Hand-over note: visit to the robotics course operator

The customer runs robotics courses in schools and keeps its own fleet. It wants a small sprung, battery-driven tracked robot chassis, delivered as a kit. Pupils assemble it, drive it by tablet over Wi-Fi and build on it. Its course leaders do the repairs. Volume is 3,000 a year.

What they need:

- Carry 5 kg, centred on a lower deck. Above it they want a light second deck for boards and sensors, with at least 45 mm clear between the two. Pupils must be able to see the wiring through it.
- Laden, climb a 15 degree ramp, turn on the spot and make at least 0.2 m/s on the level at nominal battery voltage.
- Laden, let any road wheel rise 6 mm over a cable before its springing goes solid. Pass over 15 mm high cable covers between the tracks.
- Report each track's travel in steps of 1 mm or less.
- Fit a storage bay 310 long, 290 wide and 165 mm high. Weigh at most 1.7 kg without payload, as children carry it.
- Run on two 18650 cells in series (7.4 V nominal, 18.4 x 65 mm each), which they own and charge separately.
- Accept one standard servo (body about 20 x 40 mm), 9 g servos (about 12 x 23 mm) and M3 accessories on the lower deck.
- Have a hand-operated stop that cuts both drives and can be reached with the payload on.
- Let a course leader change a wheel, spring, track or motor with hand tools.

Use is indoors and dry, on lino, carpet and dusty workshop floors.

We are a general light-engineering firm: machining, moulding, presswork, sheet metal, casting, printing, finishing and electronics assembly, in house or at regular suppliers, plus the usual catalogue houses.

# The design

**What 5 kg does to a small tracked base**

I allow 1.4 kg for the chassis, so 6.4 kg, or 63 N, stands on the floor. Crossing a ridge, one wheel a side can carry it all: 31 N per wheel.

Each track's own drag I take as 3 N until measured. The track runs on a 20.7 mm pitch radius.

- Level: 3 N x 0.0207 m = 0.06 N m per sprocket.
- Ramp: 63 x sin 15° / 2 + 3 = 11 N, or 0.23 N m.
- Turning on the spot: with friction 0.6, 135 mm of ground contact and 220 mm between tracks, 0.6 x 63 x 135 / (4 x 220) + 3 = 9 N, or 0.18 N m.

**Layout and the choices behind it**

| Question | Chosen | Rejected, and why |
|---|---|---|
| Following a 6 mm cable | Eight separately sprung arms | Fixed wheels lift the frame the full 6 mm. Wheel pairs on rocking beams still lift it 3 mm, and have no spring |
| Motors | Both across the rear, on one axis | One front and one rear would allow a narrower body, but the tracks would then be driven from opposite ends |
| Frame | Flat deck on two bent side plates | A one-piece folded tub has to be replaced whole when one side is bent |
| Frame metal | 2 mm aluminium | Steel of that gauge adds about 0.6 kg to 0.30 kg of deck and plates, and breaks the mass limit |
| Track | Bought chain of pinned links | An endless belt can't be opened for repair |

The motors set the width. Each reaches 68 mm inboard from its side plate, so with plate outer faces 160 mm apart, 20 mm stays free between them. A motor's 14.5 mm shaft can therefore be drawn out of its plate without removing the other motor. Outside each plate come 10 mm for arms and springs and then the 40 mm track, which makes 260 mm overall.

**Arms that swing 28 degrees**

Each arm is a flat crank with the wheel 25 mm from the pivot, 46° below level at rest. A 28° swing lifts the wheel 25 x (sin 46° - sin 18°) = 10.3 mm. An M2 screw 16 mm above the pivot does two jobs: its head runs in a curved slot in the side plate and stops the arm both ways, and its shank carries the spring's hook.

The extension springs stretch 1.5 mm as fitted and 9.2 mm at full swing. The wheels' mean position is 3 mm ahead of the deck's centre at rest and 5 mm laden, and the motors hang at the rear, so equal springs would let the tail sag. The two front arms of a side get 2.0 N/mm and the two rear ones 3.3 N/mm. At full swing the wheels push back with about 12 and 20 N, so all eight carry 4 x (12 + 20) = 128 N. With 5 kg on, I estimate 7° of swing at the rear and 10.5° at the front.

An arm clamped under its own pivot screw would bind. It turns instead on a steel bush pressed into the plate, between two PTFE washers, with 0.2 mm of end play.

**Wheels and sprockets from one kit of ideas**

A wheel is two 38 mm discs on three 17 mm brass spacers, with a flanged bearing in each disc. The track's guide horns run between the discs. The sprocket uses the same spacers with two 14-tooth discs. Fourteen doesn't divide by three, so a disc turned by one screw hole would put its teeth a third of a pitch out. A lug on the coupling prevents that.

The idler axle clamps in a slot, from 1 mm behind to 8 mm ahead of its built position, to tension the track.

**Drive: torque needed and torque available**

The motor is a bought 25 mm unit with 75:1 gearing, rated 0.29 N m at 1.2 A and stalling at 0.93 N m at 4.5 A. The driver limits it to 1.8 A, within the 2 A of its plug. Interpolated, that is 0.41 N m, or 20 N of track pull, against 0.23 N m on the ramp.

At 7.4 V free speed is 150 x 7.4 / 9 = 123 rpm. At 0.06 N m about 113 rpm remain, and at 129 mm per turn that gives 0.24 m/s. The encoder gives two pulses per rotor turn, so 150 per sprocket turn, or 0.86 mm each.

The sprocket overhangs the gearbox. Full pull bends the 4 mm shaft where its flat begins with 20 N x 28 mm = 560 N mm, about 110 MPa.

**Pieces, materials and processes**

| Piece | Material | Process, and what it asks |
|---|---|---|
| Main deck | 5052-H32 | Laser; all features in one flat outline |
| Side plates, switch bracket | 5052-H32 | Laser and bend; inside radii 5 and 2 mm |
| Upper deck | Clear acrylic | Laser; light screw torque |
| Swing arms | 6061-T6 | Stamped flat; 24,000 a year pay for a die |
| Wheel discs, toothed discs | 5052-H32 | Stamped; bearing seats reamed |
| Posts, spacers | Brass C360 | Sawn hexagon bar, tapped |
| Pivot bushes | 11SMnPb30 steel | Turned in one set-up, nickel plated |
| Anchor spools | Brass C360 | Turned, nickel plated |
| Axles | Stainless 303 | Turned; idler axle from hexagon bar |
| Couplings | 6061-T6 | Turned, then milled |
| Springs | Spring steel | Coiled; front zinc plated, rear black, to tell them apart |
| Track closing pins | Stainless 304 | Cut wire with a rolled knurl |
| Control board | FR4 | Etched and populated |

Tracks, gearmotors, bearings, cell holder, switch, standoffs and fasteners are bought.

**Supply, stop and leads**

Cell holder and control board hang under the deck on the standoffs that also hold the posts, so the deck's top stays free. The stop switch's lever stands out about 8 mm behind the deck's rear edge. Pushed down, it cuts both drives and the logic. No lead crosses a moving joint; each motor's lead has a six-way plug at either end.

**Building and repairing it**

Wheels are built on their axles first, then screwed to their arms. Each side is completed on its plate: motor, sprocket, bushes, arms, springs, idler. Both sides bolt under the deck, followed by switch, posts, board, holder and leads. The tracks are wrapped and pinned, and the upper deck goes on last.

For repair, push out the closing pin to open the track. A wheel then comes off by one M4 screw behind its arm, with pliers on its round axle, and a spring by its hook nut, anchor nut and anchor screw. For a motor, loosen two set screws, slide the sprocket off and undo two M3 screws.

**Check against the brief**

| Target | Verdict |
|---|---|
| 5 kg on lower deck | Met: about 31 MPa and 0.9 mm of sag in the deck, which yields at 160 MPa; on a ridge 31 N x 28 mm / 4.5 mm³ = 193 MPa at an arm's axle hole, against 240; arms use about a third of their swing |
| 45 mm between decks, wiring visible | Spacing met: 50 mm. Wiring met only for what pupils lay between the decks, under clear acrylic; missed for our own leads, which hang out of sight under the lower one. Before release the buyer must say whether that will do; if not, the control board and its leads have to move on top of the lower deck, at the cost of payload room |
| 15° ramp, turning on the spot | 0.23 and 0.18 N m against 0.29 rated; track drag to be tested. Grip isn't shown: the ramp needs a friction of tan 15° = 0.27, which bare acetal links may not reach on dusty lino. If they slip, the track needs rubber pads |
| 0.2 m/s | 0.24 calculated; to be tested |
| 6 mm wheel rise, laden | 6.8 mm left at the front arms by estimate; to be tested |
| 15 mm cable covers | Met: 18 mm under the arms' lower ends; nose down, with the foremost arms on their upper stops and the rearmost at rest, still about 19 mm under the side plates |
| 1 mm steps | Met: 0.86 mm |
| 310 x 290 x 165 mm | Met: 271 x 260 x 147, or 279 long with the idler fully forward |
| 1.7 kg | 1.4 to 1.5 kg by estimate; to be weighed |
| Two 18650 cells, M3 accessories | Met: 18.7 mm bays for the 18.4 mm cells. M3 holes met, though the side plates' flanges block eight of the forty and the posts fill four |
| Servos | 9 g servos: met for mounting, in 12.5 x 24 mm windows. Standard servo: met for mounting, in one of 21 x 41.5 mm. Its screws usually sit about 49.5 mm apart, and notches only that long would end at the screws' centres. Ours are 54 mm end to end and 3.2 mm wide, so they take M3 screws up to 54 - 3.2 = 50.8 mm apart. The control board has no servo outlet; the buyer must be asked whether it should drive servos, as it would then need outlets and a 5 V converter |
| Driving over Wi-Fi | Controller is on the board; to be tested |
| Stop in reach | Met while the payload stays within the deck |
| Hand-tool repairs | Met for the items named; a worn pivot bush has to be pressed out |
| Assembly by pupils | Met only with bearings and pivot bushes pressed in, the cell holder drilled and the switch's leads soldered on beforehand |

The model doesn't have the control board on top of the lower deck. For that, the board's place, openings that pass the leads' plugs and the payload room left have to be worked out.

Weak spots still open:

- Empty, the arms rest on their lower stops. The spring preload holds 27 N, so the whole body only begins to sink at about 1.5 kg of payload.
- The idler isn't sprung. Full payload slackens the track by about 3 mm, so tooth jumping in reverse must be tested at the 0.41 N m limit. If teeth jump, the idler has to be sprung.
- End play lets a wheel lean about 1° (0.2 mm across 10 mm washers).
- Both motors at their limit plus the logic draw 3.9 A through a 4 A fuse. Fuses are commonly loaded to only about 75%, so it may blow. 3.9 A / 0.75 = 5.2 A calls for a 6.3 A fuse, and for a stop switch rated to match instead of the 5 A one.
- The gearbox's plain bush carries the overhung sprocket, and nothing is sealed. The pull of 20 N, 32 mm from the gearbox's face, has yet to be compared with the shaft load its maker allows. Wear in dust is to be tested.

design.py (build123d, millimetres) builds the pieces and their assembly, and ends with product, the parts list, where each made piece names the folder of its shop programs. Its other words: bodies: what moves as one, the first standing still; joins: how the copies of a body hold; joints: a tree, each at 0 in the pose drawn; stops: copies that meet at the end of a range; couples: gears, screws, belts and cables; rolls: how it runs on the floor; springs: their two ends; cables: drawn only; order: each copy with the way it comes from, and how far; show: about six seconds of the product at work; along: threaded on before the wire is fixed; carries: the load of its use; yearly: how many are made in a year; spec: the ratings, loads, sizes and flows of such a product; drives: what moves each axis; tools: tool points with their payload; tolerances: datums, sizes and fits that matter, by piece. Part 1 of 2:

FILE: design.py
"""TS100 sprung tank chassis, wide version with a clear upper deck. +x is the front (idler end), -y the right side."""
from math import atan2, cos, degrees, dist, hypot, pi, radians, sin

from build123d import *


SHEET = 2
M2_HOLE, M3_HOLE, M4_HOLE = 2.2, 3.2, 4.3
THREAD_PITCH = {2: 0.4, 3: 0.5, 4: 0.7}
RIGHT, LEFT = SIDES = (-1, 1)
QUARTERS = [(-1, -1), (1, -1), (-1, 1), (1, 1)]

# Main deck
DECK_L, DECK_W, DECK_R, DECK_TOP = 199, 157, 10, 92.5
DECK_SCREWS_X, DECK_SCREW_Y = (-62.5, -33, 33, 62.5), 69.5
POST_X, POST_Y, POST_L = 33, 45.5, 50
DECK_HOLES_EACH_CORNER = [(89.5, 67), (40, 65.5), (55.5, 65.5), (40, 51), (55.5, 51), (62.5, POST_Y), (62.5, 38), (POST_X, 38), (POST_X, POST_Y)]
DECK_BOARD_HOLES = [(x, y) for x in (-30, 47) for y in (-49.5, 28.5)]
DECK_SMALL_HOLES, SMALL_HOLE = [(-63, 27), (-15.5, 27), (-50.5, 19.5), (-22.5, 19.5), (-58.5, -25), (-37.5, -25), (-30.5, -25)], 2.8
DECK_CORNER_SLOT = ((88, 54.5), (76, 66))
DECK_CROSS_SLOT_X, CROSS_SLOT_L = -46, 31
CABLE_HOLES_X, CABLE_HOLE = (-58.5, 57), 10
SERVO_X, SERVO_WINDOW, SERVO_NOTCH_PITCH, SERVO_NOTCH_SPAN = 8.5, (21, 41.5), 10, 54  # takes a standard servo
MICRO_X, MICRO_WINDOW, MICRO_NOTCH_SPAN, NOTCH_W = 76.5, (12.5, 24), 32, 3  # takes a 9 g servo

# Upper deck
UPPER_L, UPPER_W, UPPER_R, UPPER_HOLE = 150, 102, 8, 16
UPPER_HOLES_EACH_CORNER = [(POST_X, POST_Y), (30, 15.5), (24, 29.5), (40.5, 40.5), (47, 36), (63, 41), (67, 45)]
UPPER_HOLES_EACH_SIDE = [(-19, 22), (43.5, 26), (-57, 26)]
UPPER_HOLES_SINGLE = [(8, 22), (-3.5, -22), (-38, 0), (-56.5, 0)]
UPPER_CORNER_SLOT = ((62, 33), (52, 47))
UPPER_SIDE_SLOTS = [((-8, 38), (9.5, 38)), ((15.5, 36), (27, 36)), ((15.5, 42), (26, 42))]
UPPER_SERVO_X, UPPER_SLOT_OFFSET = 58, 10.5

# Track; the pitch circle is that of the hinge pins on the sprocket
PITCH, LINKS, TEETH, TRACK_W, TRACK_Y, SAG = 9.2, 65, 14, 40, 110, 2.5
PITCH_R = PITCH / (2 * sin(pi / TEETH))
KNUCKLE_R, RIB_H, SHOE_TOP, LINK_GAP, RIB_ROOT, RIB_CROWN = 1.65, 2.8, 0.6, 0.2, (-0.5, 2.6), (0.3, 1.8)
TOOTH_ROW, TOOTH_AT, WINDOW_SILL = (8.4, 11), 6, -1  # the tooth stands TOOTH_AT from its link's own pin
TIGHT_ROWS = [(1.6, 4.4), (14, 16.6)]  # knuckles that grip the link's own pin, from the centre line
FREE_ROWS = [(0, 1.4), (4.6, 8.2), (11.2, 13.8), (16.8, TRACK_W / 2)]  # knuckles that turn on the next link's pin
HORN_H, HORN_ROOT, HORN_TIP = 4, (4.4, 2.6, 8.2), (2, 1.4, 8.1)  # length, width, and the flank that meets a wheel disc
PIN_D, PIN_L, PIN_CHAMFER, PIN_GRIP, PIN_FREE, CLOSING_LINK = 1.2, 39.5, 0.2, 0.04, 1.4, 17

# Wheels
WHEEL_D, WHEEL_PCD, SPACER_L, HEX_AF = 38, 17, 17, 5
SPACER_TAP, POST_TAP = 7, 10  # depths of the M3 threads
WHEEL_W = SPACER_L + 2 * SHEET
WHEEL_IN, WHEEL_OUT = TRACK_Y - WHEEL_W / 2, TRACK_Y + WHEEL_W / 2
WHEEL_Z = RIB_H + PITCH_R
VENT_OUTER_R, VENT_WIDE, VENT_NARROW, VENT_FROM, VENT_TO = 13.8, 5, 3, 38, 100
WHEEL_TURNS = [108, 85, 35, 100, 24]  # where the first screw of each road wheel and of the idler stands
BEARING_BORE, BEARING_D, BEARING_W, BEARING_RACE, FLANGE_D, FLANGE_T = 4, 7, 2.5, 5.2, 8.2, 0.6  # MF74ZZ
BEARING_SEAT = BEARING_D - 0.01
AXLE_D, SHOULDER_D, SHOULDER_L, JOURNAL_D, AXLE_PLAY = 8, 5, 4, 3.99, 0.3
IDLER_AF, IDLER_CHAMFER, IDLER_SPIGOT_L, IDLER_SPIGOT_PLAY = 13, 1.5, 1.5, 0.2  # the idler axle's hexagon foot, and its spigot in the slot
AXLE_M4_DEPTH, AXLE_M2_DEPTH, AXLE_CHAMFER, END_WASHER_T = 7.5, 5.5, 0.3, 0.3
JOURNAL_L = WHEEL_W + 2 * FLANGE_T + AXLE_PLAY

# Sprocket and drive
SPROCKET_X, HUB_Z, SPROCKET_TURN = -112.5, 56, 178
SPROCKET_PCD, TIP_R, ROOT_R, TOOTH_ROOT, TOOTH_TIP = 22.5, 23, WHEEL_D / 2, 3.6, 1.5
WINDOW = [(9.7, 29), (14.8, 29), (16.3, 10)]  # corners of half a window: radius, angle
COUPLING_D, COUPLING_FLAT, COUPLING_GAP, KEY_L, SET_SCREWS_AT = 10, 4, 1.5, 22, (4, 9)
SHAFT_D, SHAFT_FLAT, SHAFT_L, BOSS_D, BOSS_L, MOTOR_HOLES = 4, 3.5, 14.5, 7, 2.5, 17  # face of a 25GA gearmotor
SET_SCREW_L, KEY_PLAY, COUPLING_CHAMFER = 4, 0.05, 0.5
LUG_D, LUG_L, LUG_FLAT, LUG_PLAY = 6.6, 1.5, 1.5, 0.1  # clocks the outer toothed disc, under the sprocket screw's head
GEARBOX_D, GEARBOX_L, CAN_D, CAN_L, CAP_D, CAP_L, CAP_LAP, RATIO = 25, 21, 24.4, 31, 27, 18.5, 2.5, 75
MOTOR_L = GEARBOX_L + CAN_L
GEARBOX_SEAMS, SEAM_W, CAP_NOTCH, CAP_NOTCH_PITCH, CAP_RIB = (2, 18), 0.3, (1.5, 2), 6, (3, 0.4)
MOTOR_SOCKET, WIRE_PITCH, MOTOR_WAYS = (13.9, 4.5, 6, 8), 2, 6  # JST PH 6, with mated height
SUPPLY_SOCKET, SWITCH_SOCKET, SUPPLY_PITCH = (7.9, 8.5, 10.9, 16.5), (11.8, 8.5, 10.9, 16.5), 3.96  # JST VH 2 and VH 3
SOCKET_WALL, SOCKET_FLOOR, PLUG_GRIP, CONTACT_PIN = 0.6, 2, 0.04, 0.5
SOCKET_R, SOCKET_TILT, ENCODER_T = 10, 15, 1.6
SOCKET_Z = -MOTOR_L - ENCODER_T - MOTOR_SOCKET[1] / 2

# Side plates and suspension
SIDE_Y, SIDE_END, BEND_R, FLANGE_L, WING_TOP, NOTCH_R, SILL_Z, LOBE_R = 80, 127.5, 5, 162, 78, 3.5, 41.5, 8
SIDE_TOP = DECK_TOP - SHEET
FLANGE_W, FLANGE_CORNER_R = 20, 3
SIDE_CORNERS = [(120.5, WING_TOP, 8), (SIDE_END, 57.5, 25), (SIDE_END, 41, 7), (103, 29, 22), (67, SILL_Z, 3),
                (-94, SILL_Z, 3), (-111, 32, 10), (-SIDE_END, 43.5, 8), (-SIDE_END, 57.5, 25), (-120.5, WING_TOP, 8)]  # x, z, radius
SPARE_PCD, IDLER_SLOT, IDLER_SLOT_W = 26, (110.5, 119.5), 8
PIVOTS_X = [-82 + 45 * k for k in range(4)]
ARM_L, ARM_DROP, CRANK_L, SWING, HUB_R, FOOT_R, CRANK_R = 25, 46, 16, 28, 8.3, 5.5, 4.5
ARM_FOOT = (ARM_L * cos(radians(ARM_DROP)), -ARM_L * sin(radians(ARM_DROP)))
PIVOT_Z = WHEEL_Z - ARM_FOOT[1]
PIVOT_HOLE, BUSH_BORE, COLLAR_D, COLLAR_T, BUSH_PLAY, PIVOT_PLAY = 5.5, 4.1, 10, 0.5, 0.1, 0.2
PIVOT_SEAT, BUSH_PRESS, BUSH_SPIGOT_L, BUSH_CHAMFER = 5, 0.03, 1.8, 0.2  # the bush's reamed seat in the side plate
THRUST_T, PIVOT_WASHER_D, PIVOT_WASHER_T = 0.5, 9, 0.8  # a PTFE washer on each face of the arm, and a steel one under the screw's head
BUSH_D, BUSH_L = PIVOT_HOLE - BUSH_PLAY, COLLAR_T + SHEET + 2 * THRUST_T + PIVOT_PLAY
ARM_IN = SIDE_Y + COLLAR_T + THRUST_T
ARM_OUT = ARM_IN + SHEET
STOP_D, STOP_HEAD, STOP_SLOT_W, ANCHOR = 2, 3.8, 4.8, (32.5, 30)  # travel stop, and the spring's anchor from the pivot
SPOOL_D, SPOOL_FOOT_L, SPOOL_WAIST, SPOOL_NECK, HOOK_ROOM, SPRING_Y = 5, 2.5, 4, 2.8, 1.2, 85.9
HOOK_Y = SPRING_Y + HOOK_ROOM / 2  # the screws of both hooks end inboard of the track, whose top run sags past them under load
SPOOL_L = HOOK_Y - SIDE_Y
# The wheels stand ahead of the weight, so the two rear arms of a side have the stiffer springs and the laden chassis stays level
FRONT_SPRING, REAR_SPRING, REAR_ARMS = (0.8, 25), (0.9, 22), 2  # wire and coils, for 2.0 and 3.3 N/mm
SPRING_BORE, SPRING_PRELOAD = 3.6, 1.5  # wound slightly open, with no initial tension
HOOK_SPAN = dist((0, CRANK_L), ANCHOR) + STOP_D / 2 + SPOOL_NECK / 2  # inside the hooks: 37.8 as fitted, 45.4 at full swing, 36.3 free
BIG_WASHER_D, BIG_WASHER_T = 16, 1.5
COUPLING_IN = SIDE_Y + COUPLING_GAP
COUPLING_L = WHEEL_OUT - SHEET - COUPLING_IN
COUPLING_BORE_L, BORE_DRILL, BORE_RUN_OUT = SHAFT_L - SHEET - COUPLING_GAP + 1, 3.8, 1

# Supply and control, hung under the deck on the standoffs that hold the posts
STANDOFF_L, STANDOFF_STUD, STANDOFF_TAP = 8, 8, 6
HANG_Z = SIDE_TOP - STANDOFF_L
BOARD_X, BOARD_Y, BOARD_T, BOARD_R = (-62, 38), (-19, 19), 1.6, 2
BOARD_SOCKETS, BOARD_SUPPLY, BOARD_SWITCH = {RIGHT: (-57, 9.3), LEFT: (-57, -9.3)}, (22, -12), (-18, -12)
HOLDER, HOLDER_WALL, CELL_D, CELL_L, CELL_Y, BAY_D = (76, 41, 15), 1.6, 18.4, 65, 9.8, 18.7
CELL_Z = HOLDER_WALL + 0.5 + CELL_D / 2
CONTACT_ROOM = HOLDER[0] - 2 * HOLDER_WALL - CELL_L
STUD_L, EYELET_D = 1.5, 2.4
GUARD, SUPPLY_X, SUPPLY_WIRE, CLIP, CLIP_WAY = (8, 36, 1), 24.5, 1.6, (10, 12, 1.2), (4, 1.8)  # protection board, lead and its clip
STRAP_W, STRAP_T, FINGER_NOTCH_L, FINGER_NOTCH_Z = 12, 1, 24, CELL_Z - 3

# Stop switch, on a bracket under the two rear deck screws of the left side
BRACKET_SCREWS = [(x, DECK_SCREW_Y) for x in DECK_SCREWS_X[:2]]
BRACKET_Z, BRACKET_W, BRACKET_BEND_R, BRACKET_CORNER_R = SIDE_TOP - 2 * SHEET, 14, 2, 3
BRACKET_FRONT, BRACKET_EDGE, BRACKET_KNEE, TAB_BOTTOM = -26, 73, -68, 70
SWITCH_X, SWITCH_Y, SWITCH_Z, SWITCH_HOLE = -88, 56, 77.5, 6.2  # the switch's shoulder bears on the tab's inner face
SWITCH_BODY, SWITCH_BUSH, SWITCH_LEVER, SWITCH_THROW, TAG, TAG_PITCH = (13, 8, 10), (6, 9), (3, 11), 12, (0.8, 2, 4), 4.7  # miniature toggle

# Screws: head diameter, head height, key or recess
CAP_HEADS = {2: (3.8, 2, 1.5), 3: (5.5, 3, 2.5), 4: (7, 4, 3)}  # ISO 4762
PAN_HEADS = {2: (4, 1.6, 2.2), 3: (5.6, 2.4, 3)}  # ISO 7045
NUTS = {2: (4, 1.6, 2.2), 4: (7, 3.2, 5), 6: (10, 3.2, None)}  # across flats, height of the hexagon, and height to ISO 10511
UP, DOWN = (Align.CENTER, Align.CENTER, Align.MIN), (Align.CENTER, Align.CENTER, Align.MAX)
FLIP = Rot(180, 0, 0)


def polar(r, angle):
    return r * cos(radians(angle)), r * sin(radians(angle))


def corners(points):
    return [(sx * x, sy * y) for x, y in points for sx, sy in QUARTERS]


def near(shapes, x, y):
    return min(shapes, key=lambda v: hypot(v.X - x, v.Y - y))


def slot(a, b, width=M3_HOLE):
    with BuildSketch() as s:
        SlotCenterPoint(((a[0] + b[0]) / 2, (a[1] + b[1]) / 2), b, width)
    return s.sketch


def micro_window():
    with BuildSketch() as s:
        Rectangle(*MICRO_WINDOW)
        SlotOverall(MICRO_NOTCH_SPAN, NOTCH_W, rotation=90)
    return s.sketch


def leg(r0, length, r1):
    """A lever along +x that tapers from a hub of radius r0 to an eye of radius r1."""
    s = (r0 - r1) / length
    c = (1 - s * s) ** 0.5
    with BuildSketch() as sk:
        Polygon((r0 * s, -r0 * c), (length + r1 * s, -r1 * c), (length + r1 * s, r1 * c), (r0 * s, r0 * c), align=None)
        Circle(r0)
        with Locations((length, 0)):
            Circle(r1)
    return sk.sketch


def drilled_depth(d, thread):
    """The tap drill's full diameter runs two pitches past the thread."""
    return thread + 2 * THREAD_PITCH[d]


def tapped_hole(d, thread, drilled=None):
    """A tapped hole from z = 0 downward, with its countersink and the tap drill's point."""
    r, core, drilled = d / 2, (d - THREAD_PITCH[d]) / 2, drilled or drilled_depth(d, thread)
    with BuildPart() as p:
        with BuildSketch(Plane.XZ):
            Polygon((0, 0), (0, -drilled - 0.6 * core), (core, -drilled), (core, -thread), (r, -thread), (r, -0.2), (r + 0.2, 0), align=None)
        revolve(axis=Axis.Z)
    return p.part


# ---------------------------------------------------------------- frame
def make_main_deck():
    cuts = [slot(*[(sx * x, sy * y) for x, y in DECK_CORNER_SLOT]) for sx, sy in QUARTERS]
    window = micro_window()
    with BuildPart() as p:
        with BuildSketch():
            RectangleRounded(DECK_L, DECK_W, DECK_R)
            with Locations(*[(x, s * DECK_SCREW_Y) for x in DECK_SCREWS_X for s in SIDES]):
                Circle(M4_HOLE / 2, mode=Mode.SUBTRACT)
            with Locations(*corners(DECK_HOLES_EACH_CORNER), *DECK_BOARD_HOLES):
                Circle(M3_HOLE / 2, mode=Mode.SUBTRACT)
            with Locations(*DECK_SMALL_HOLES):
                Circle(SMALL_HOLE / 2, mode=Mode.SUBTRACT)
            with Locations(*[(x, 0) for x in CABLE_HOLES_X]):
                Circle(CABLE_HOLE / 2, mode=Mode.SUBTRACT)
            add(cuts, mode=Mode.SUBTRACT)
            with Locations((DECK_CROSS_SLOT_X, 0)):
                SlotOverall(CROSS_SLOT_L, NOTCH_W, rotation=90, mode=Mode.SUBTRACT)
            with Locations((-MICRO_X, 0), (MICRO_X, 0)):
                add(window, mode=Mode.SUBTRACT)
            with Locations((MICRO_X - 2, 0)):  # room for the servo's lead
                Circle(5.3, mode=Mode.SUBTRACT)
            with Locations((SERVO_X, 0)):
                Rectangle(*SERVO_WINDOW, mode=Mode.SUBTRACT)
                with GridLocations(SERVO_NOTCH_PITCH, 0, 2, 1):
                    SlotOverall(SERVO_NOTCH_SPAN, M3_HOLE, rotation=90, mode=Mode.SUBTRACT)
            with Locations((SERVO_X, -SERVO_WINDOW[1] / 2)):  # room for the servo's lead
                Rectangle(SERVO_NOTCH_PITCH, 4, mode=Mode.SUBTRACT)
        extrude(amount=SHEET)
    return p.part


def make_upper_deck():
    cuts = [slot(*[(sx * x, sy * y) for x, y in UPPER_CORNER_SLOT]) for sx, sy in QUARTERS]
    cuts += [slot(*[(x, s * y) for x, y in ends]) for ends in UPPER_SIDE_SLOTS for s in SIDES]
    window = micro_window()
    with BuildPart() as p:
        with BuildSketch():
            RectangleRounded(UPPER_L, UPPER_W, UPPER_R)
            Circle(UPPER_HOLE / 2, mode=Mode.SUBTRACT)
            with Locations(*corners(UPPER_HOLES_EACH_CORNER), *[(x, s * y) for x, y in UPPER_HOLES_EACH_SIDE for s in SIDES], *UPPER_HOLES_SINGLE):
                Circle(M3_HOLE / 2, mode=Mode.SUBTRACT)
            add(cuts, mode=Mode.SUBTRACT)
            with Locations((UPPER_SERVO_X, 0)):
                add(window, mode=Mode.SUBTRACT)
                with GridLocations(2 * UPPER_SLOT_OFFSET, 0, 2, 1):
                    SlotOverall(CROSS_SLOT_L, NOTCH_W, rotation=90, mode=Mode.SUBTRACT)
        extrude(amount=SHEET)
    return p.part


def side_web(top, seat=PIVOT_SEAT):
    """The upright of a side plate up to the height top; x as in the product, y is the height above the floor."""
    notches = [(-FLANGE_L / 2, WING_TOP, NOTCH_R), (FLANGE_L / 2, WING_TOP, NOTCH_R)]
    short = degrees((STOP_SLOT_W - STOP_HEAD) / 2 / CRANK_L)  # the stop screw's head meets each end of its slot
    with BuildSketch() as stop:
        SlotArc(Edge.make_circle(CRANK_L, start_angle=90 + short, end_angle=90 + SWING - short), STOP_SLOT_W)
    tensioner = slot(*[(x, HUB_Z) for x in IDLER_SLOT], IDLER_SLOT_W)
    with BuildSketch() as s:
        outline = [notches[0], (-FLANGE_L / 2, top), (FLANGE_L / 2, top), notches[1], *SIDE_CORNERS]
        Polygon(*[c[:2] for c in reversed(outline)], align=None)
        for x, z, r in notches + SIDE_CORNERS:
            fillet(near(s.vertices(), x, z), r)
        with Locations(*[(x, PIVOT_Z) for x in PIVOTS_X]):
            Circle(LOBE_R)
        fillet([near(s.vertices(), x + k * LOBE_R, SILL_Z) for x in PIVOTS_X for k in (-1, 1)], 2)
        with Locations(*[(x, PIVOT_Z) for x in PIVOTS_X]):
            Circle(seat / 2, mode=Mode.SUBTRACT)
            add(stop.sketch, mode=Mode.SUBTRACT)
            with Locations(ANCHOR):
                Circle(M2_HOLE / 2, mode=Mode.SUBTRACT)
        for x, turn in ((SPROCKET_X, 0), (-SPROCKET_X, 180)):  # both ends carry the motor patterns
            with Locations((x, HUB_Z)):
                with Locations((0, MOTOR_HOLES / 2), (0, -MOTOR_HOLES / 2), *[polar(SPARE_PCD / 2, turn + 120 * k) for k in range(3)]):
                    Circle(M3_HOLE / 2, mode=Mode.SUBTRACT)
        with Locations((SPROCKET_X, HUB_Z)):
            Circle(BOSS_D / 2 + 0.1, mode=Mode.SUBTRACT)  # pilot for the gearbox's boss
        add(tensioner, mode=Mode.SUBTRACT)
    return s.sketch


def make_right_side_plate():
    """The outer face lies on z = 0, and the flange turns inboard, to -z."""
    outer = BEND_R + SHEET
    web = side_web(SIDE_TOP - outer)
    with BuildPart() as p:
        extrude(web, amount=SHEET, dir=(0, 0, -1))
        with BuildSketch(Plane.YZ):
            with Locations((SIDE_TOP - outer, -outer)):
                Circle(outer)
                Circle(BEND_R, mode=Mode.SUBTRACT)
                Rectangle(outer, outer, align=Align.MIN, mode=Mode.INTERSECT)
            with Locations((SIDE_TOP, -outer)):
                Rectangle(SHEET, FLANGE_W - outer, align=Align.MAX)
        extrude(amount=FLANGE_L / 2, both=True)
        fillet(p.edges().filter_by(Axis.Y).group_by(Axis.Z)[0], FLANGE_CORNER_R)
        with Locations(*[Location((x, SIDE_TOP, DECK_SCREW_Y - SIDE_Y), (-90, 0, 0)) for x in DECK_SCREWS_X]):
            Hole(M4_HOLE / 2, SHEET)
    return p.part


def make_left_side_plate():
    right = make_right_side_plate()
    with BuildPart() as p:
        add(mirror(right, Plane.XY, mode=Mode.PRIVATE))
    return p.part


def hex_pillar(length, hole):
    with BuildPart() as p:
        with BuildSketch():
            RegularPolygon(HEX_AF / 2, 6, major_radius=False)
        extrude(amount=length)
        with Locations(FLIP, (0, 0, length)):
            add(hole, mode=Mode.SUBTRACT)
    return p.part


def make_post():
    return hex_pillar(POST_L, tapped_hole(3, POST_TAP))


def make_spacer():
    return hex_pillar(SPACER_L, tapped_hole(3, SPACER_TAP, SPACER_L / 2))


# ---------------------------------------------------------------- suspension and wheels
def make_swing_arm():
    lower, upper = leg(HUB_R, ARM_L, FOOT_R), leg(HUB_R, CRANK_L, CRANK_R)
    with BuildPart() as p:
        with BuildSketch() as s:
            add(lower, rotation=-ARM_DROP)
            add(upper, rotation=90)
            fillet(near(s.vertices(), *polar(HUB_R, (90 - ARM_DROP) / 2)), 6)
            Circle(PIVOT_HOLE / 2, mode=Mode.SUBTRACT)
            with Locations(ARM_FOOT):
                Circle(M4_HOLE / 2, mode=Mode.SUBTRACT)
            with Locations((0, CRANK_L)):
                Circle(M2_HOLE / 2, mode=Mode.SUBTRACT)
        extrude(amount=SHEET)
    return p.part


def make_pivot_bush():
    """Its spigot is pressed into the side plate, and the pivot screw clamps it with 1.5 N m. The arm turns on it, greased, between two PTFE washers."""
    with BuildPart() as p:
        Cylinder(COLLAR_D / 2, COLLAR_T, align=UP)
        Cylinder(BUSH_D / 2, BUSH_L, align=UP)
        Cylinder((PIVOT_SEAT + BUSH_PRESS) / 2, BUSH_SPIGOT_L, align=DOWN)
        chamfer([p.edges().sort_by(Axis.Z)[k] for k in (0, -1)], BUSH_CHAMFER)
        Hole(BUSH_BORE / 2)
    return p.part


def make_anchor_spool():
    """The spring's upper hook lies on its neck, and the anchor screw's head shuts it in."""
    with BuildPart() as p:
        Cylinder(SPOOL_D / 2, SPOOL_FOOT_L, align=UP)
        Cylinder(SPOOL_WAIST / 2, SPOOL_L - HOOK_ROOM, align=UP)
        Cylinder(SPOOL_NECK / 2, SPOOL_L, align=UP)
        Hole(2 / 2)  # tapped M2
    return p.part


def hooked_spring(wire):
    """As fitted, from the middle of one hook's wire to the other's."""
    r, length = (SPRING_BORE + wire) / 2, HOOK_SPAN + wire
    with BuildPart() as p:
        with Locations((0, 0, length / 2)):
            Cylinder(r + wire / 2, length - 4 * r + wire)
            Hole(SPRING_BORE / 2)
        with Locations((0, 0, r), (0, 0, length - r)):
            Torus(r, wire / 2, rotation=(90, 0, 0))
        Cylinder(r + wire, length, align=UP, mode=Mode.INTERSECT)
    return p.part


def make_spring():
    return hooked_spring(FRONT_SPRING[0])


def make_rear_spring():
    return hooked_spring(REAR_SPRING[0])


def make_wheel_disc():
    wide, narrow, middle = VENT_OUTER_R - VENT_WIDE, VENT_OUTER_R - VENT_NARROW, (VENT_FROM + VENT_TO) / 2
    with BuildSketch() as vent:
        with BuildLine():
            rim = ThreePointArc(*[polar(VENT_OUTER_R, a) for a in (VENT_FROM, middle, VENT_TO)])
            tail = TangentArc(rim @ 1, polar(narrow, VENT_TO), tangent=rim % 1)
            head = TangentArc(rim @ 0, polar(wide, VENT_FROM), tangent=-(rim % 0))
            ThreePointArc(tail @ 1, polar((wide + narrow) / 2, middle), head @ 1)
        make_face()
    with BuildPart() as p:
        with BuildSketch():
            Circle(WHEEL_D / 2)
            Circle(BEARING_SEAT / 2, mode=Mode.SUBTRACT)  # press seat of an MF74ZZ bearing
            with PolarLocations(WHEEL_PCD / 2, 3):
                Circle(M3_HOLE / 2, mode=Mode.SUBTRACT)
            with PolarLocations(0, 3):
                add(vent.sketch, mode=Mode.SUBTRACT)
        extrude(amount=SHEET)
    return p.part


def axle_seat(foot_y):
    """From an axle's foot to the shoulder that the inner bearing stands on."""
    return WHEEL_IN - FLANGE_T - foot_y


def axle(foot, foot_y):
    """Shoulder, journal and both tapped holes, on that foot."""
    seat, m4, m2 = axle_seat(foot_y), tapped_hole(4, AXLE_M4_DEPTH), tapped_hole(2, AXLE_M2_DEPTH)
    with BuildPart() as p:
        add(foot)
        Cylinder(SHOULDER_D / 2, seat, align=UP)
        Cylinder(JOURNAL_D / 2, seat + JOURNAL_L, align=UP)  # g6 in two MF74ZZ bearings
        chamfer(p.edges().sort_by(Axis.Z)[-1], AXLE_CHAMFER)
        with Locations(Pos(0, 0, foot.bounding_box().min.Z) * FLIP):
            add(m4, mode=Mode.SUBTRACT)
        with Locations((0, 0, seat + JOURNAL_L)):
            add(m2, mode=Mode.SUBTRACT)
    return p.part


def make_wheel_axle():
    with BuildPart() as foot:
        Cylinder(AXLE_D / 2, axle_seat(ARM_OUT) - SHOULDER_L, align=UP)
        chamfer(foot.edges().filter_by(GeomType.CIRCLE), AXLE_CHAMFER)
    return axle(foot.part, ARM_OUT)


def make_idler_axle():
    """The spigot guides it along the side plate's slot; a spanner holds the hexagon while the screw is tightened."""
    length = axle_seat(SIDE_Y) - SHOULDER_L
    with BuildPart() as foot:
        Cylinder(IDLER_AF / 2 - AXLE_CHAMFER + IDLER_CHAMFER, length, align=UP)
        chamfer(foot.edges().filter_by(GeomType.CIRCLE), IDLER_CHAMFER)
        with BuildSketch():
            RegularPolygon(IDLER_AF / 2, 6, major_radius=False)
        extrude(amount=length, mode=Mode.INTERSECT)
        Cylinder((IDLER_SLOT_W - IDLER_SPIGOT_PLAY) / 2, IDLER_SPIGOT_L, align=DOWN)
        chamfer(foot.edges().sort_by(Axis.Z)[0], AXLE_CHAMFER)
    return axle(foot.part, SIDE_Y)


# ---------------------------------------------------------------- sprocket
def toothed_blank():
    """A toothed disc without its centre hole. A screw and a tooth lie on +x, so it fits either way up."""
    with BuildSketch() as tooth:
        foot = ROOT_R - 0.1
        Polygon((foot, -TOOTH_ROOT / 2), (TIP_R, -TOOTH_TIP / 2), (TIP_R, TOOTH_TIP / 2), (foot, TOOTH_ROOT / 2), align=None)
        fillet(tooth.vertices().group_by(Axis.X)[-1], 0.8)
    with BuildSketch() as window:
        Polygon(*[polar(r, -a) for r, a in WINDOW], *[polar(r, a) for r, a in reversed(WINDOW)], align=None)
        Circle(WINDOW[0][0], mode=Mode.SUBTRACT)
        fillet(window.vertices(), 1)
    with BuildSketch() as s:
        Circle(ROOT_R)
        with PolarLocations(0, TEETH):
            add(tooth.sketch)
        with PolarLocations(0, 3, -60):
            add(window.sketch, mode=Mode.SUBTRACT)
        with PolarLocations(SPROCKET_PCD / 2, 3):
            Circle(M3_HOLE / 2, mode=Mode.SUBTRACT)
    return s.sketch


def make_outer_toothed_disc():
    blank = toothed_blank()
    with BuildPart() as p:
        extrude(blank, amount=SHEET)
        with BuildSketch():  # takes the coupling's lug, so that the two rows of teeth can only stand in line
            Circle(LUG_D / 2 + LUG_PLAY)
            with Locations((LUG_PLAY - LUG_FLAT, 0)):
                Rectangle(LUG_D, 2 * LUG_D, align=(Align.MIN, Align.CENTER), mode=Mode.SUBTRACT)
            Circle(M4_HOLE / 2)
        extrude(amount=SHEET, mode=Mode.SUBTRACT)
    return p.part


def make_inner_toothed_disc():
    blank = toothed_blank()
    with BuildPart() as p:
        extrude(blank, amount=SHEET)
        with BuildSketch():  # the flat takes the coupling's torque
            Circle(COUPLING_D / 2)
            with Locations((COUPLING_FLAT, 0)):
                Rectangle(COUPLING_D, COUPLING_D, align=(Align.MIN, Align.CENTER), mode=Mode.SUBTRACT)
        extrude(amount=SHEET, mode=Mode.SUBTRACT)
    return p.part


def make_coupling():
    m4 = tapped_hole(4, AXLE_M4_DEPTH + LUG_L)
    with BuildPart() as p:
        Cylinder(COUPLING_D / 2 - KEY_PLAY, COUPLING_L, align=UP)
        Cylinder(SHAFT_D / 2, COUPLING_BORE_L, align=UP, mode=Mode.SUBTRACT)  # H7 on the gearmotor's 4 mm shaft
        chamfer(p.edges().filter_by(GeomType.CIRCLE).filter_by(lambda e: e.center().Z != COUPLING_BORE_L), COUPLING_CHAMFER)
        with Locations((0, 0, COUPLING_BORE_L)):  # the drill runs on past the reamer
            Cylinder(BORE_DRILL / 2, BORE_RUN_OUT, align=UP, mode=Mode.SUBTRACT)
        with Locations((0, 0, COUPLING_BORE_L + BORE_RUN_OUT)):
            Cone(BORE_DRILL / 2, 0, 0.3 * BORE_DRILL, align=UP, mode=Mode.SUBTRACT)
        with Locations((0, 0, COUPLING_L)):  # lug: a spigot, milled away but for the side opposite the flat
            Cylinder(LUG_D / 2, LUG_L, align=UP)
        chamfer(p.edges().sort_by(Axis.Z)[-1], AXLE_CHAMFER)
        with Locations((-LUG_FLAT, 0, COUPLING_L)):
            Box(LUG_D, COUPLING_D, LUG_L, align=(Align.MIN, Align.CENTER, Align.MIN), mode=Mode.SUBTRACT)
        with Locations((0, 0, COUPLING_L + LUG_L)):
            add(m4, mode=Mode.SUBTRACT)
        with Locations((COUPLING_FLAT - KEY_PLAY, 0, COUPLING_L)):
            Box(COUPLING_D, COUPLING_D, KEY_L, align=(Align.MIN, Align.CENTER, Align.MAX), mode=Mode.SUBTRACT)
        with Locations(*[Location((0, 0, z), (0, 90, 0)) for z in SET_SCREWS_AT]):
            Cylinder(3 / 2, COUPLING_D, align=UP, mode=Mode.SUBTRACT)  # tapped M3
    return p.part


# ---------------------------------------------------------------- track
def track_link(with_pin):
    """Its own pin lies on the y axis and the next link's at x = PITCH; the tread faces +z."""
    clear = KNUCKLE_R + LINK_GAP
    with BuildPart() as p:
        for rows, x, reach in ((TIGHT_ROWS, 0, RIB_ROOT[1]), (FREE_ROWS, PITCH, RIB_ROOT[1] + 1)):
            for y0, y1 in rows:  # knuckles, which run on as ribs of the tread
                with BuildSketch(Plane.XZ.offset(-y1)):
                    with Locations((x, 0)):
                        Circle(KNUCKLE_R)
                    with Locations(((x + reach) / 2, 0)):
                        Rectangle(abs(x - reach), 2 * KNUCKLE_R)
                extrude(amount=y1 - y0)
        for y0, y1 in ((0, TOOTH_ROW[0] - LINK_GAP), (TOOTH_ROW[1] + LINK_GAP, TRACK_W / 2)):  # shoe, either side of the tooth window
            with Locations((clear, y0, -KNUCKLE_R)):
                Box(PITCH - 2 * clear, y1 - y0, KNUCKLE_R + SHOE_TOP, align=Align.MIN)
        with BuildSketch(Plane.XZ.offset(-TOOTH_ROW[1])):  # the knuckle that the teeth drive and the wheels roll on
            Circle(KNUCKLE_R)
            Polygon((0, WINDOW_SILL), (clear, WINDOW_SILL), (clear, clear), (0, clear), align=None)
        extrude(amount=TOOTH_ROW[1] - TOOTH_ROW[0])
        with BuildSketch(Plane.XZ):  # cross rib, over the hinge
            Polygon((clear, WINDOW_SILL), (RIB_ROOT[1], WINDOW_SILL), (RIB_ROOT[1], KNUCKLE_R), (RIB_CROWN[1], RIB_H), (RIB_CROWN[0], RIB_H),
                    (RIB_ROOT[0], clear), (clear, clear), align=None)
        extrude(amount=-TRACK_W / 2)
        for (length, width, flank), z in ((HORN_ROOT, -KNUCKLE_R), (HORN_TIP, -KNUCKLE_R - HORN_H)):  # guide horn
            with BuildSketch(Plane.XY.offset(z)):
                with Locations((PITCH / 2, flank - width / 2)):
                    Rectangle(length, width)
        loft()
        with Locations((PITCH / 2 + 1, TRACK_W / 2, 0)):  # recess in the edge
            Box(3, 1.2, KNUCKLE_R, mode=Mode.SUBTRACT)
        mirror(about=Plane.XZ)
        with Locations((PITCH, 0, 0)):
            Cylinder(PIN_FREE / 2, TRACK_W, rotation=(90, 0, 0), mode=Mode.SUBTRACT)
        if with_pin:
            Cylinder(PIN_D / 2, PIN_L, rotation=(90, 0, 0))
        else:
            Cylinder((PIN_D - PIN_GRIP) / 2, TRACK_W, rotation=(90, 0, 0), mode=Mode.SUBTRACT)
    return p.part


def make_track():
    """A chain of separate links on steel pins, bought assembled; the closing pin joins its ends."""
    pinned, last = track_link(True), track_link(False)
    return Compound([link_place(k) * (last if k == CLOSING_LINK else pinned).solid() for k in range(LINKS)])


def make_closing_pin():
    """Its +z end points outboard, and is knurled where the outermost tight knuckle grips it."""
    with BuildPart() as p:
        Cylinder(PIN_D / 2, PIN_L)
        chamfer(p.edges().filter_by(GeomType.CIRCLE), PIN_CHAMFER)
    return p.part


def track_pins(idler_x):
    """(x, z) of the hinge pins, link by link from the sprocket's back over the top run; the last should meet the first."""
    hubs = [(SPROCKET_X, HUB_Z), (idler_x, HUB_Z), *[(PIVOTS_X[k] + ARM_FOOT[0], WHEEL_Z) for k in (-1, 0)]]
    tooth = radians(SPROCKET_TURN)
    angle, stretches = tooth + (TOOTH_AT - PITCH / 2) / PITCH_R + pi / TEETH, []
    for k in range(len(hubs) + 1):
        a, b = hubs[k % len(hubs)], hubs[(k + 1) % len(hubs)]
        wrap = (angle - atan2(b[1] - a[1], b[0] - a[0]) - pi / 2) % (2 * pi)
        stretches.append((a, b, angle, wrap, SAG if k == 0 else 0))
        angle -= wrap

    def point(s):
        for a, b, start, wrap, sag in stretches:
            turn, run = start - min(s / PITCH_R, wrap), max(s - wrap * PITCH_R, 0) / dist(a, b)
            if run <= 1:
                return (a[0] + (b[0] - a[0]) * run + PITCH_R * cos(turn),
                        a[1] + (b[1] - a[1]) * run + PITCH_R * sin(turn) - 4 * sag * run * (1 - run))
            s -= wrap * PITCH_R + dist(a, b)

    pins, s = [point(0)], 0
    for _ in range(LINKS):
        s += PITCH
        for _ in range(4):  # a link is a chord of the path
            s += PITCH - dist(pins[-1], point(s))
        pins.append(point(s))
    return pins


IDLER_X = IDLER_SLOT[0]
for _ in range(12):
    PINS = track_pins(IDLER_X)
    IDLER_X += (PINS[-1][1] - PINS[0][1]) / 2


# ---------------------------------------------------------------- bought parts
def cap_screw(d, length):
    head, height, key = CAP_HEADS[d]
    with BuildPart() as p:
        Cylinder(head / 2, height, align=UP)
        chamfer(p.edges().sort_by(Axis.Z)[-1], d / 12)
        Cylinder(d / 2, length, align=DOWN)
        chamfer(p.edges().sort_by(Axis.Z)[0], d / 8)
        with BuildSketch(Plane.XY.offset(height)):
            RegularPolygon(key / 2, 6, major_radius=False)
        extrude(amount=-0.55 * height, mode=Mode.SUBTRACT)
    return p.part


def pan_screw(d, length):
    head, height, recess = PAN_HEADS[d]
    with BuildPart() as p:
        Cylinder(head / 2, height, align=UP)
        fillet(p.edges().sort_by(Axis.Z)[-1], 0.5 * height)
        Cylinder(d / 2, length, align=DOWN)
        chamfer(p.edges().sort_by(Axis.Z)[0], d / 8)
        with BuildSketch(Plane.XY.offset(height)):
            Rectangle(recess, d / 4)
            Rectangle(d / 4, recess)
        extrude(amount=-0.6 * height, mode=Mode.SUBTRACT)
    return p.part


def make_set_screw():
    with BuildPart() as p:
        Cylinder(3 / 2, SET_SCREW_L, align=DOWN)
        chamfer(p.edges().sort_by(Axis.Z)[0], 0.4)
        with BuildSketch():
            RegularPolygon(1.5 / 2, 6, major_radius=False)
        extrude(amount=-1.5, mode=Mode.SUBTRACT)
    return p.part


def nut(d, locking=False):
    flats, height, with_insert = NUTS[d]
    with BuildPart() as p:
        with BuildSketch():
            RegularPolygon(flats / 2, 6, major_radius=False)
        extrude(amount=height)
        if locking:
            Cylinder(0.47 * flats, with_insert, align=UP)
            fillet(p.edges().sort_by(Axis.Z)[-1], d / 8)
        Hole(d / 2)
    return p.part


def ring(bore, outside, height):
    with BuildPart() as p:
        Cylinder(outside / 2, height, align=UP)
        Hole(bore / 2)
    return p.part


def make_bearing_outer_ring():
    """The flange's face lies on z = 0; the shields are part of this ring."""
    with BuildPart() as p:
        Cylinder(BEARING_D / 2, BEARING_W, align=UP)
        Cylinder(FLANGE_D / 2, FLANGE_T, align=UP)
        Hole(BEARING_RACE / 2 + 0.03)
        for z, align in ((0, UP), (BEARING_W, DOWN)):
            with Locations((0, 0, z)):
                Cylinder(BEARING_D / 2 - 0.35, 0.25, align=align, mode=Mode.SUBTRACT)
    return p.part


# The gearmotor's parts share one origin: its face lies on z = 0, the shaft points to +z and the socket to +y.
def make_gearmotor():
    with BuildPart() as p:
        Cylinder(GEARBOX_D / 2, GEARBOX_L, align=DOWN)
        chamfer(p.edges().filter_by(GeomType.CIRCLE), 0.4)
        for z in GEARBOX_SEAMS:  # where the sleeve meets its two end plates
            with BuildSketch(Plane.XY.offset(-z)):
                Circle(GEARBOX_D / 2)
                Circle(GEARBOX_D / 2 - SEAM_W, mode=Mode.SUBTRACT)
            extrude(amount=-SEAM_W, mode=Mode.SUBTRACT)
        with Locations((0, 0, -GEARBOX_L)):
            Cylinder(CAN_D / 2, CAN_L, align=DOWN)
        Cylinder(BOSS_D / 2, BOSS_L, align=UP)
        with Locations((0, 0, -6)):  # gear room
            Cylinder(GEARBOX_D / 2 - 1, GEARBOX_L - 8, align=DOWN, mode=Mode.SUBTRACT)
        with Locations((0, 0, -GEARBOX_L - 2)):  # bore of the magnets
            Cylinder(8.2, CAN_L - 4, align=DOWN, mode=Mode.SUBTRACT)
        Cylinder(SHAFT_D / 2 + 0.02, 14, mode=Mode.SUBTRACT)
        Hole(1.02)
        with GridLocations(0, MOTOR_HOLES, 1, 2):
            Hole(3 / 2, 5)  # tapped M3
    return p.part


def make_output_shaft():
    with BuildPart() as p:
        Cylinder(SHAFT_D / 2 - 0.005, SHAFT_L, align=UP)
        chamfer(p.edges().sort_by(Axis.Z)[-1], 0.3)
        Cylinder(SHAFT_D / 2 - 0.005, 12, align=DOWN)
        with Locations((0, 0, -6.1)):  # last wheel of the gear train
            Cylinder(7, 3, align=DOWN)
        with Locations((0, 0, BOSS_L + 0.1)):  # retaining ring
            Cylinder(3, 0.5, align=UP)
        with Locations((SHAFT_FLAT - SHAFT_D / 2, 0, SHAFT_L)):
            Box(SHAFT_D, SHAFT_D, SHAFT_L - 4, align=(Align.MIN, Align.CENTER, Align.MAX), mode=Mode.SUBTRACT)
    return p.part


def make_motor_rotor():
    """Pinion, shaft, armature, commutator and the encoder's magnet disc"""
    with BuildPart() as p:
        for d, z, length in ((2, 12.3, MOTOR_L - 3.3), (5, 12.3, 6.6), (15.6, GEARBOX_L + 2.1, 20), (5, GEARBOX_L + 22.1, CAN_L - 24.2), (13, MOTOR_L + 6, 3)):
            with Locations((0, 0, -z)):
                Cylinder(d / 2, length, align=DOWN)
    return p.part


def make_encoder_board():
    """Round board with its two Hall sensors"""
    with BuildPart() as p:
        with Locations((0, 0, -MOTOR_L)):
            Cylinder(CAN_D / 2 - 0.4, ENCODER_T, align=DOWN)
            Hole(2)
        with Locations((0, 0, -MOTOR_L - ENCODER_T)):
            with PolarLocations(8, 2, -135, 90):
                Box(1.5, 4, 7, align=DOWN)
    return p.part


def socket(size, ways, pitch):
    """Stands on z = 0 with its mouth up and its keyway, through which the pins show, toward +y."""
    width, depth, height, _ = size
    with BuildPart() as p:
        Box(width, depth, height, align=UP)
        with Locations((0, 0, SOCKET_FLOOR)):
            Box(width - 2 * SOCKET_WALL, depth - 2 * SOCKET_WALL, height, align=UP, mode=Mode.SUBTRACT)
        with Locations((0, depth / 2, SOCKET_FLOOR)):
            Box(width / 2, depth, height, align=UP, mode=Mode.SUBTRACT)
        with GridLocations(pitch, 0, ways, 1):
            Box(CONTACT_PIN, CONTACT_PIN, height - SOCKET_WALL, align=UP)
    return p.part


def plug(size, ways, pitch):
    """As it sits in its socket."""
    width, depth, height, mated = size
    with BuildPart() as p:
        with Locations((0, 0, SOCKET_FLOOR)):
            Box(width - 2 * SOCKET_WALL + PLUG_GRIP, depth - 2 * SOCKET_WALL + PLUG_GRIP, mated - SOCKET_FLOOR, align=UP)
        with Locations((0, depth / 4, SOCKET_FLOOR)):  # key
            Box(width / 2 - 0.2, depth / 2, mated - SOCKET_FLOOR, align=UP)
        with GridLocations(pitch, 0, ways, 1):  # a way for each pin
            Box(CONTACT_PIN + 0.1, CONTACT_PIN + 0.1, height, align=UP, mode=Mode.SUBTRACT)
        with Locations((0, 0, mated)):  # and for each wire
            with GridLocations(pitch, 0, ways, 1):
                Hole(0.35 * pitch, 1.5)
    return p.part


def make_encoder_cap():
    with BuildPart() as p:
        with Locations((0, 0, CAP_LAP - MOTOR_L)):
            Cylinder(CAP_D / 2, CAP_L, align=DOWN)
            fillet(p.edges().sort_by(Axis.Z)[0], 1.5)
            Cylinder(CAN_D / 2, CAP_L - 1.3, align=DOWN, mode=Mode.SUBTRACT)
        with Locations((0, -CAP_D / 2, CAP_LAP - MOTOR_L)):  # a latch rib between two notches, opposite the socket
            Box(CAP_RIB[0], 2 * CAP_RIB[1], CAP_L / 2, align=DOWN)
            with GridLocations(CAP_NOTCH_PITCH, 0, 2, 1):
                Box(CAP_NOTCH[0], CAP_D / 2, CAP_NOTCH[1], align=DOWN, mode=Mode.SUBTRACT)
        with Locations((0, CAN_D / 2, SOCKET_Z - MOTOR_SOCKET[1] / 2 - 0.1)):
            Box(MOTOR_SOCKET[0] + 0.2, 7, CAP_L, align=UP, mode=Mode.SUBTRACT)
    return p.part


# ---------------------------------------------------------------- supply and control
def make_control_board():
    with BuildPart() as p:
        with BuildSketch():
            with Locations((sum(BOARD_X) / 2, sum(BOARD_Y) / 2)):
                RectangleRounded(BOARD_X[1] - BOARD_X[0], BOARD_Y[1] - BOARD_Y[0], BOARD_R)
            with GridLocations(2 * POST_X, 0, 2, 1):
                Circle(M3_HOLE / 2, mode=Mode.SUBTRACT)
            for at, ways in ((BOARD_SUPPLY, 2), (BOARD_SWITCH, 3)):  # pins of the supply's and the switch's socket
                with Locations(at), GridLocations(SUPPLY_PITCH, 0, ways, 1):
                    Circle(1.7 / 2, mode=Mode.SUBTRACT)
        extrude(amount=BOARD_T)
    return p.part


def bracket_tongue(end):
    """The switch bracket's flat, from its front back to x = end; x and y as in the product."""
    inner, outer, knee = SWITCH_Y - BRACKET_W / 2, SWITCH_Y + BRACKET_W / 2, BRACKET_KNEE
    jog = BRACKET_EDGE - outer
    outline = [(BRACKET_FRONT, inner + jog), (BRACKET_FRONT, BRACKET_EDGE), (knee, BRACKET_EDGE), (knee - jog, outer),
               (end, outer), (end, inner), (knee - jog / 2, inner), (knee + jog / 2, inner + jog)]
    with BuildSketch() as s:
        Polygon(*outline, align=None)
        fillet([v for v in s.vertices() if v.X > end + 1], BRACKET_CORNER_R)
        with Locations(*BRACKET_SCREWS):
            Circle(M4_HOLE / 2, mode=Mode.SUBTRACT)
    return s.sketch


def make_switch_bracket():
    """The tongue's underside lies on z = 0, and the tab hangs from its rear end."""
    start = SWITCH_X + BRACKET_BEND_R
    tongue = bracket_tongue(start)
    with BuildPart() as p:
        extrude(tongue, amount=SHEET)
        with BuildSketch(Plane.XZ.offset(-SWITCH_Y)):
            with Locations((start, -BRACKET_BEND_R)):
                Circle(BRACKET_BEND_R + SHEET)
                Circle(BRACKET_BEND_R, mode=Mode.SUBTRACT)
                Rectangle(BRACKET_W, BRACKET_W, align=(Align.MAX, Align.MIN), mode=Mode.INTERSECT)
            with Locations((SWITCH_X, -BRACKET_BEND_R)):
                Rectangle(SHEET, BRACKET_Z - BRACKET_BEND_R - TAB_BOTTOM, align=Align.MAX)
        extrude(amount=BRACKET_W / 2, both=True)
        fillet(p.edges().filter_by(Axis.X).group_by(Axis.Z)[0], BRACKET_CORNER_R)
        with Locations(Location((SWITCH_X, SWITCH_Y, SWITCH_Z - BRACKET_Z), (0, 90, 0))):
            Hole(SWITCH_HOLE / 2, SHEET)
    return p.part


def make_stop_switch():
    """Its shoulder lies on z = 0, and the lever leans to +x, which is on."""
    with BuildPart() as p:
        Box(*SWITCH_BODY, align=DOWN)
        Cylinder(SWITCH_BUSH[0] / 2, SWITCH_BUSH[1], align=UP)
        with Locations(Location((0, 0, SWITCH_BUSH[1] - 1), (0, SWITCH_THROW, 0))):
            Cylinder(SWITCH_LEVER[0] / 2, SWITCH_LEVER[1] + 1, align=UP)
        fillet(p.faces().sort_by(Axis.Z)[-1].edges(), 1)
        with Locations((0, 0, -SWITCH_BODY[2]), (-TAG_PITCH, 0, -SWITCH_BODY[2])):
            Box(*TAG, align=DOWN)
    return p.part


def make_standoff():
    with BuildPart() as p:
        with BuildSketch():
            RegularPolygon(HEX_AF / 2, 6, major_radius=False)
        extrude(amount=STANDOFF_L)
        Cylinder(3 / 2, STANDOFF_L + STANDOFF_STUD, align=UP)
        chamfer(p.edges().sort_by(Axis.Z)[-1], 0.4)
        Cylinder(3 / 2, STANDOFF_TAP, align=UP, mode=Mode.SUBTRACT)
    return p.part


def make_cable_clip():
    """Its adhesive face lies on z = 0, and the supply's two wires pass along y."""
    with BuildPart() as p:
        Box(*CLIP, align=DOWN)
        Box(CLIP_WAY[0] + 2, 5, CLIP[2] + CLIP_WAY[1] + 1, align=DOWN)
        with Locations((0, 0, -CLIP[2])):
            Box(CLIP_WAY[0], CLIP[1], CLIP_WAY[1], align=DOWN, mode=Mode.SUBTRACT)
        with Locations((CLIP_WAY[0] / 2, 0, -CLIP[2])):  # the wires go in at this side
            Box(4, CLIP[1], 1.2, align=DOWN, mode=Mode.SUBTRACT)
    return p.part


def make_cell_holder():
    length, width, height = HOLDER
    with BuildPart() as p:
        Box(length, width, height, align=UP)
        fillet(p.edges().filter_by(Axis.Z), 1.5)
        with Locations((0, -CELL_Y, CELL_Z), (0, CELL_Y, CELL_Z)):  # cradles for 18650 cells up to 18.6 across; their lips close over the middle
            Cylinder(BAY_D / 2, length - 2 * HOLDER_WALL, rotation=(0, 90, 0), mode=Mode.SUBTRACT)
            Cylinder(EYELET_D / 2, length, rotation=(0, 90, 0), mode=Mode.SUBTRACT)
        with Locations((0, 0, HOLDER_WALL)), GridLocations(2 * POST_X, 0, 2, 1):  # the middle rib stops short of the screws
            Box(length - 2 * (HOLDER_WALL + POST_X), 2 * CELL_Y, height, align=UP, mode=Mode.SUBTRACT)
        with Locations((0, 0, FINGER_NOTCH_Z)):
            Box(FINGER_NOTCH_L, width, height, align=UP, mode=Mode.SUBTRACT)
        with GridLocations(2 * POST_X, 0, 2, 1):  # drilled at fitting, to the posts' pitch
            Hole(M3_HOLE / 2)
    return p.part


def make_cell_strap():
    """Drawn tight round the holder and, in its finger notch, over both cells."""
    width, top = HOLDER[1], CELL_Z + CELL_D / 2
    with BuildPart() as p:
        for grow, mode in ((STRAP_T, Mode.ADD), (0, Mode.SUBTRACT)):
            with BuildSketch(Plane.YZ) as loop:
                with Locations((0, -grow)):
                    Rectangle(width + 2 * grow, top + 2 * grow, align=(Align.CENTER, Align.MIN))
                fillet(loop.vertices().group_by(Axis.Y)[-1], CELL_D / 2 + grow)
            extrude(amount=STRAP_W / 2, both=True, mode=mode)
    return p.part


def make_protection_board():
    """Lies on the holder's back, with its chip and two switching transistors."""
    with BuildPart() as p:
        Box(*GUARD, align=DOWN)
        with Locations((0, 0, -GUARD[2])), GridLocations(0, 5.5, 1, 3):
            Box(5, 4, 1.5, align=DOWN)
    return p.part


def make_cell():
    with BuildPart() as p:
        Cylinder(CELL_D / 2, CELL_L - 1.2, align=UP)
        chamfer(p.edges().filter_by(GeomType.CIRCLE), 0.4)
        Cylinder(3.3, CELL_L, align=UP)
    return p.part

def contact(d0, d1, length):
    """A cell contact on its eyelet, which is riveted through the holder's end wall."""
    with BuildPart() as p:
        Cone(d0 / 2, d1 / 2, length, align=UP)
        Cylinder(EYELET_D / 2, HOLDER_WALL, align=DOWN)
        Hole(0.9)
    return p.part


# ---------------------------------------------------------------- places
def outboard(side, x, y, z, turn=0):
    """At y from the centre line on that side, with +z pointing outboard; turn is anticlockwise from outside."""
    return Plane((x, side * y, z), x_dir=(-side, 0, 0), z_dir=(0, side, 0)).location * Rot(0, 0, turn)


def inboard(side, x, y, z, turn=0):
    return outboard(side, x, y, z, turn) * FLIP


def upright(x, y, z):
    """For flat pieces drawn as seen from the right."""
    return Pos(x, y, z) * Rot(90, 0, 0)


def link_place(k):
    (x0, z0), (x1, z1) = PINS[k], PINS[k + 1]
    return Pos(x0, 0, z0) * Rot(0, -degrees(atan2(z1 - z0, x1 - x0)), 0)


def motor_place(side):
    """The left motor's socket points up and the right one's down."""
    return outboard(side, SPROCKET_X, SIDE_Y - SHEET, HUB_Z, 0 if side == LEFT else 180)


def spring_ends(side, x):
    """Where the hooks' wire passes behind the stop screw and behind the spool's neck."""
    wire = (REAR_SPRING if x in PIVOTS_X[:REAR_ARMS] else FRONT_SPRING)[0]
    a, b = Vector(x, side * SPRING_Y, PIVOT_Z + CRANK_L), Vector(x + ANCHOR[0], side * SPRING_Y, PIVOT_Z + ANCHOR[1])
    way = (b - a).normalized()
    return a - way * (STOP_D + wire) / 2, b + way * (SPOOL_NECK + wire) / 2


def spring_place(side, x):
    a, b = spring_ends(side, x)
    return Plane(a, x_dir=(b - a).cross(Vector(0, 1, 0)), z_dir=b - a).location


ARMS = [(s, x) for s in SIDES for x in PIVOTS_X]
REAR_SPRUNG, FRONT_SPRUNG = ([(s, x) for s in SIDES for x in pivots] for pivots in (PIVOTS_X[:REAR_ARMS], PIVOTS_X[REAR_ARMS:]))
ANCHORS = [(s, x + ANCHOR[0], PIVOT_Z + ANCHOR[1]) for s, x in ARMS]
ROAD_WHEELS = [(s, x + ARM_FOOT[0], WHEEL_Z, turn) for s in SIDES for x, turn in zip(PIVOTS_X, WHEEL_TURNS)]
IDLERS = [(s, IDLER_X, HUB_Z, WHEEL_TURNS[-1]) for s in SIDES]
WHEELS = ROAD_WHEELS + IDLERS
SPROCKETS = [(s, SPROCKET_X, HUB_Z, SPROCKET_TURN if s == RIGHT else 180 - SPROCKET_TURN) for s in SIDES]
HUBS = [outboard(s, x, WHEEL_IN, z, turn) for s, x, z, turn in WHEELS + SPROCKETS]  # on the inner disc's inboard face
SPOKES = [[hub * Pos(*polar((WHEEL_PCD if n < len(WHEELS) else SPROCKET_PCD) / 2, 120 * k)) for k in range(3)] for n, hub in enumerate(HUBS)]
BEARINGS = [place for hub in HUBS[:len(WHEELS)] for place in (hub * Pos(0, 0, -FLANGE_T), hub * Pos(0, 0, WHEEL_W + FLANGE_T) * FLIP)]
POSTS = corners([(POST_X, POST_Y)])
DECK_SCREWS = [(x, s * DECK_SCREW_Y) for s in SIDES for x in DECK_SCREWS_X]
BOARD_PLACE, HOLDER_PLACE = Pos(0, POST_Y, HANG_Z) * FLIP, Pos(0, -POST_Y, HANG_Z) * FLIP
GUARD_PLACE, CLIP_PLACE = HOLDER_PLACE * Pos(SUPPLY_X, 0, 0), Pos(SUPPLY_X, 0, SIDE_TOP)
CELL_BAYS = [HOLDER_PLACE * Rot(0, 0, turn) * Pos(HOLDER_WALL - HOLDER[0] / 2, CELL_Y, CELL_Z) * Rot(0, 90, 0) for turn in (0, 180)]
ENCODERS = [motor_place(s) * Rot(0, 0, s * SOCKET_TILT) for s in SIDES]
MOTOR_ENDS = [place * Pos(0, SOCKET_R, SOCKET_Z) * Rot(-90, 0, 0) for place in ENCODERS]
BOARD_ENDS = [BOARD_PLACE * Pos(*BOARD_SOCKETS[s], BOARD_T) * Rot(0, 0, -90) for s in SIDES]
SUPPLY_END, SWITCH_END = (BOARD_PLACE * Pos(*at, BOARD_T) for at in (BOARD_SUPPLY, BOARD_SWITCH))
SWITCH_PLACE = Pos(SWITCH_X, SWITCH_Y, SWITCH_Z) * Rot(0, -90, 0)
SPRING_SLOPE = degrees(atan2(ANCHOR[1] - CRANK_L, ANCHOR[0]))

if __name__ == "__main__":
    post, spacer, arm, disc = make_post(), make_spacer(), make_swing_arm(), make_wheel_disc()
    spring, rear_spring = make_spring(), make_rear_spring()
    wheel_axle, idler_axle, coupling, spool = make_wheel_axle(), make_idler_axle(), make_coupling(), make_anchor_spool()
    outer_disc, inner_disc, track, pin = make_outer_toothed_disc(), make_inner_toothed_disc(), make_track(), make_closing_pin()
    outer_ring, inner_ring = make_bearing_outer_ring(), ring(BEARING_BORE, BEARING_RACE, BEARING_W)
    motor, shaft, rotor, encoder = make_gearmotor(), make_output_shaft(), make_motor_rotor(), make_encoder_board()
    motor_socket, motor_plug, cap = socket(MOTOR_SOCKET, MOTOR_WAYS, WIRE_PITCH), plug(MOTOR_SOCKET, MOTOR_WAYS, WIRE_PITCH), make_encoder_cap()
    m4x8, m4x12, m4x14, m3x8, m2x8, set_screw = cap_screw(4, 8), cap_screw(4, 12), cap_screw(4, 14), cap_screw(3, 8), cap_screw(2, 8), make_set_screw()
    pan3x6, pan2x5, pan2x12 = pan_screw(3, 6), pan_screw(2, 5), pan_screw(2, 12)
    m4_lock, m2_lock = nut(4, True), nut(2, True)
    thrust_washer, pivot_washer = ring(PIVOT_HOLE, COLLAR_D, THRUST_T), ring(M4_HOLE, PIVOT_WASHER_D, PIVOT_WASHER_T)
    bush, big_washer, end_washer = make_pivot_bush(), ring(M4_HOLE, BIG_WASHER_D, BIG_WASHER_T), ring(M2_HOLE, 5, END_WASHER_T)
    standoff, cell, holder_spring, holder_stud = make_standoff(), make_cell(), contact(9, 5, CONTACT_ROOM - STUD_L), contact(6, 4, STUD_L)
    axle_end = Pos(0, 0, JOURNAL_L - FLANGE_T)
    assembly = Compound(children=[
        Pos(0, 0, SIDE_TOP) * make_main_deck(),  # Main deck-1
        upright(0, -SIDE_Y, 0) * make_right_side_plate(),  # Right side plate-1
        upright(0, SIDE_Y, 0) * make_left_side_plate(),  # Left side plate-1
        *[Pos(x, y, DECK_TOP) * m4x12 for x, y in DECK_SCREWS],  # Deck screw
        *[Pos(x, y, BRACKET_Z if (x, y) in BRACKET_SCREWS else SIDE_TOP - SHEET) * FLIP * m4_lock for x, y in DECK_SCREWS],  # Deck nut
        *[Pos(x, y, DECK_TOP) * post for x, y in POSTS],  # Post
        Pos(0, 0, DECK_TOP + POST_L) * make_upper_deck(),  # Upper deck-1
        *[Pos(x, y, DECK_TOP + POST_L + SHEET) * pan3x6 for x, y in POSTS],  # Upper deck screw
        *[upright(x, s * (ARM_IN + ARM_OUT) / 2 + SHEET / 2, PIVOT_Z) * arm for s, x in ARMS],  # Swing arm
        *[outboard(s, x, SIDE_Y + BUSH_L + PIVOT_WASHER_T, PIVOT_Z) * m4x14 for s, x in ARMS],  # Pivot screw
        *[outboard(s, x, SIDE_Y + BUSH_L, PIVOT_Z) * pivot_washer for s, x in ARMS],  # Pivot washer
        *[outboard(s, x, y, PIVOT_Z) * thrust_washer for s, x in ARMS for y in (ARM_IN - THRUST_T, ARM_OUT)],  # Thrust washer
        *[outboard(s, x, SIDE_Y, PIVOT_Z) * bush for s, x in ARMS],  # Pivot bush
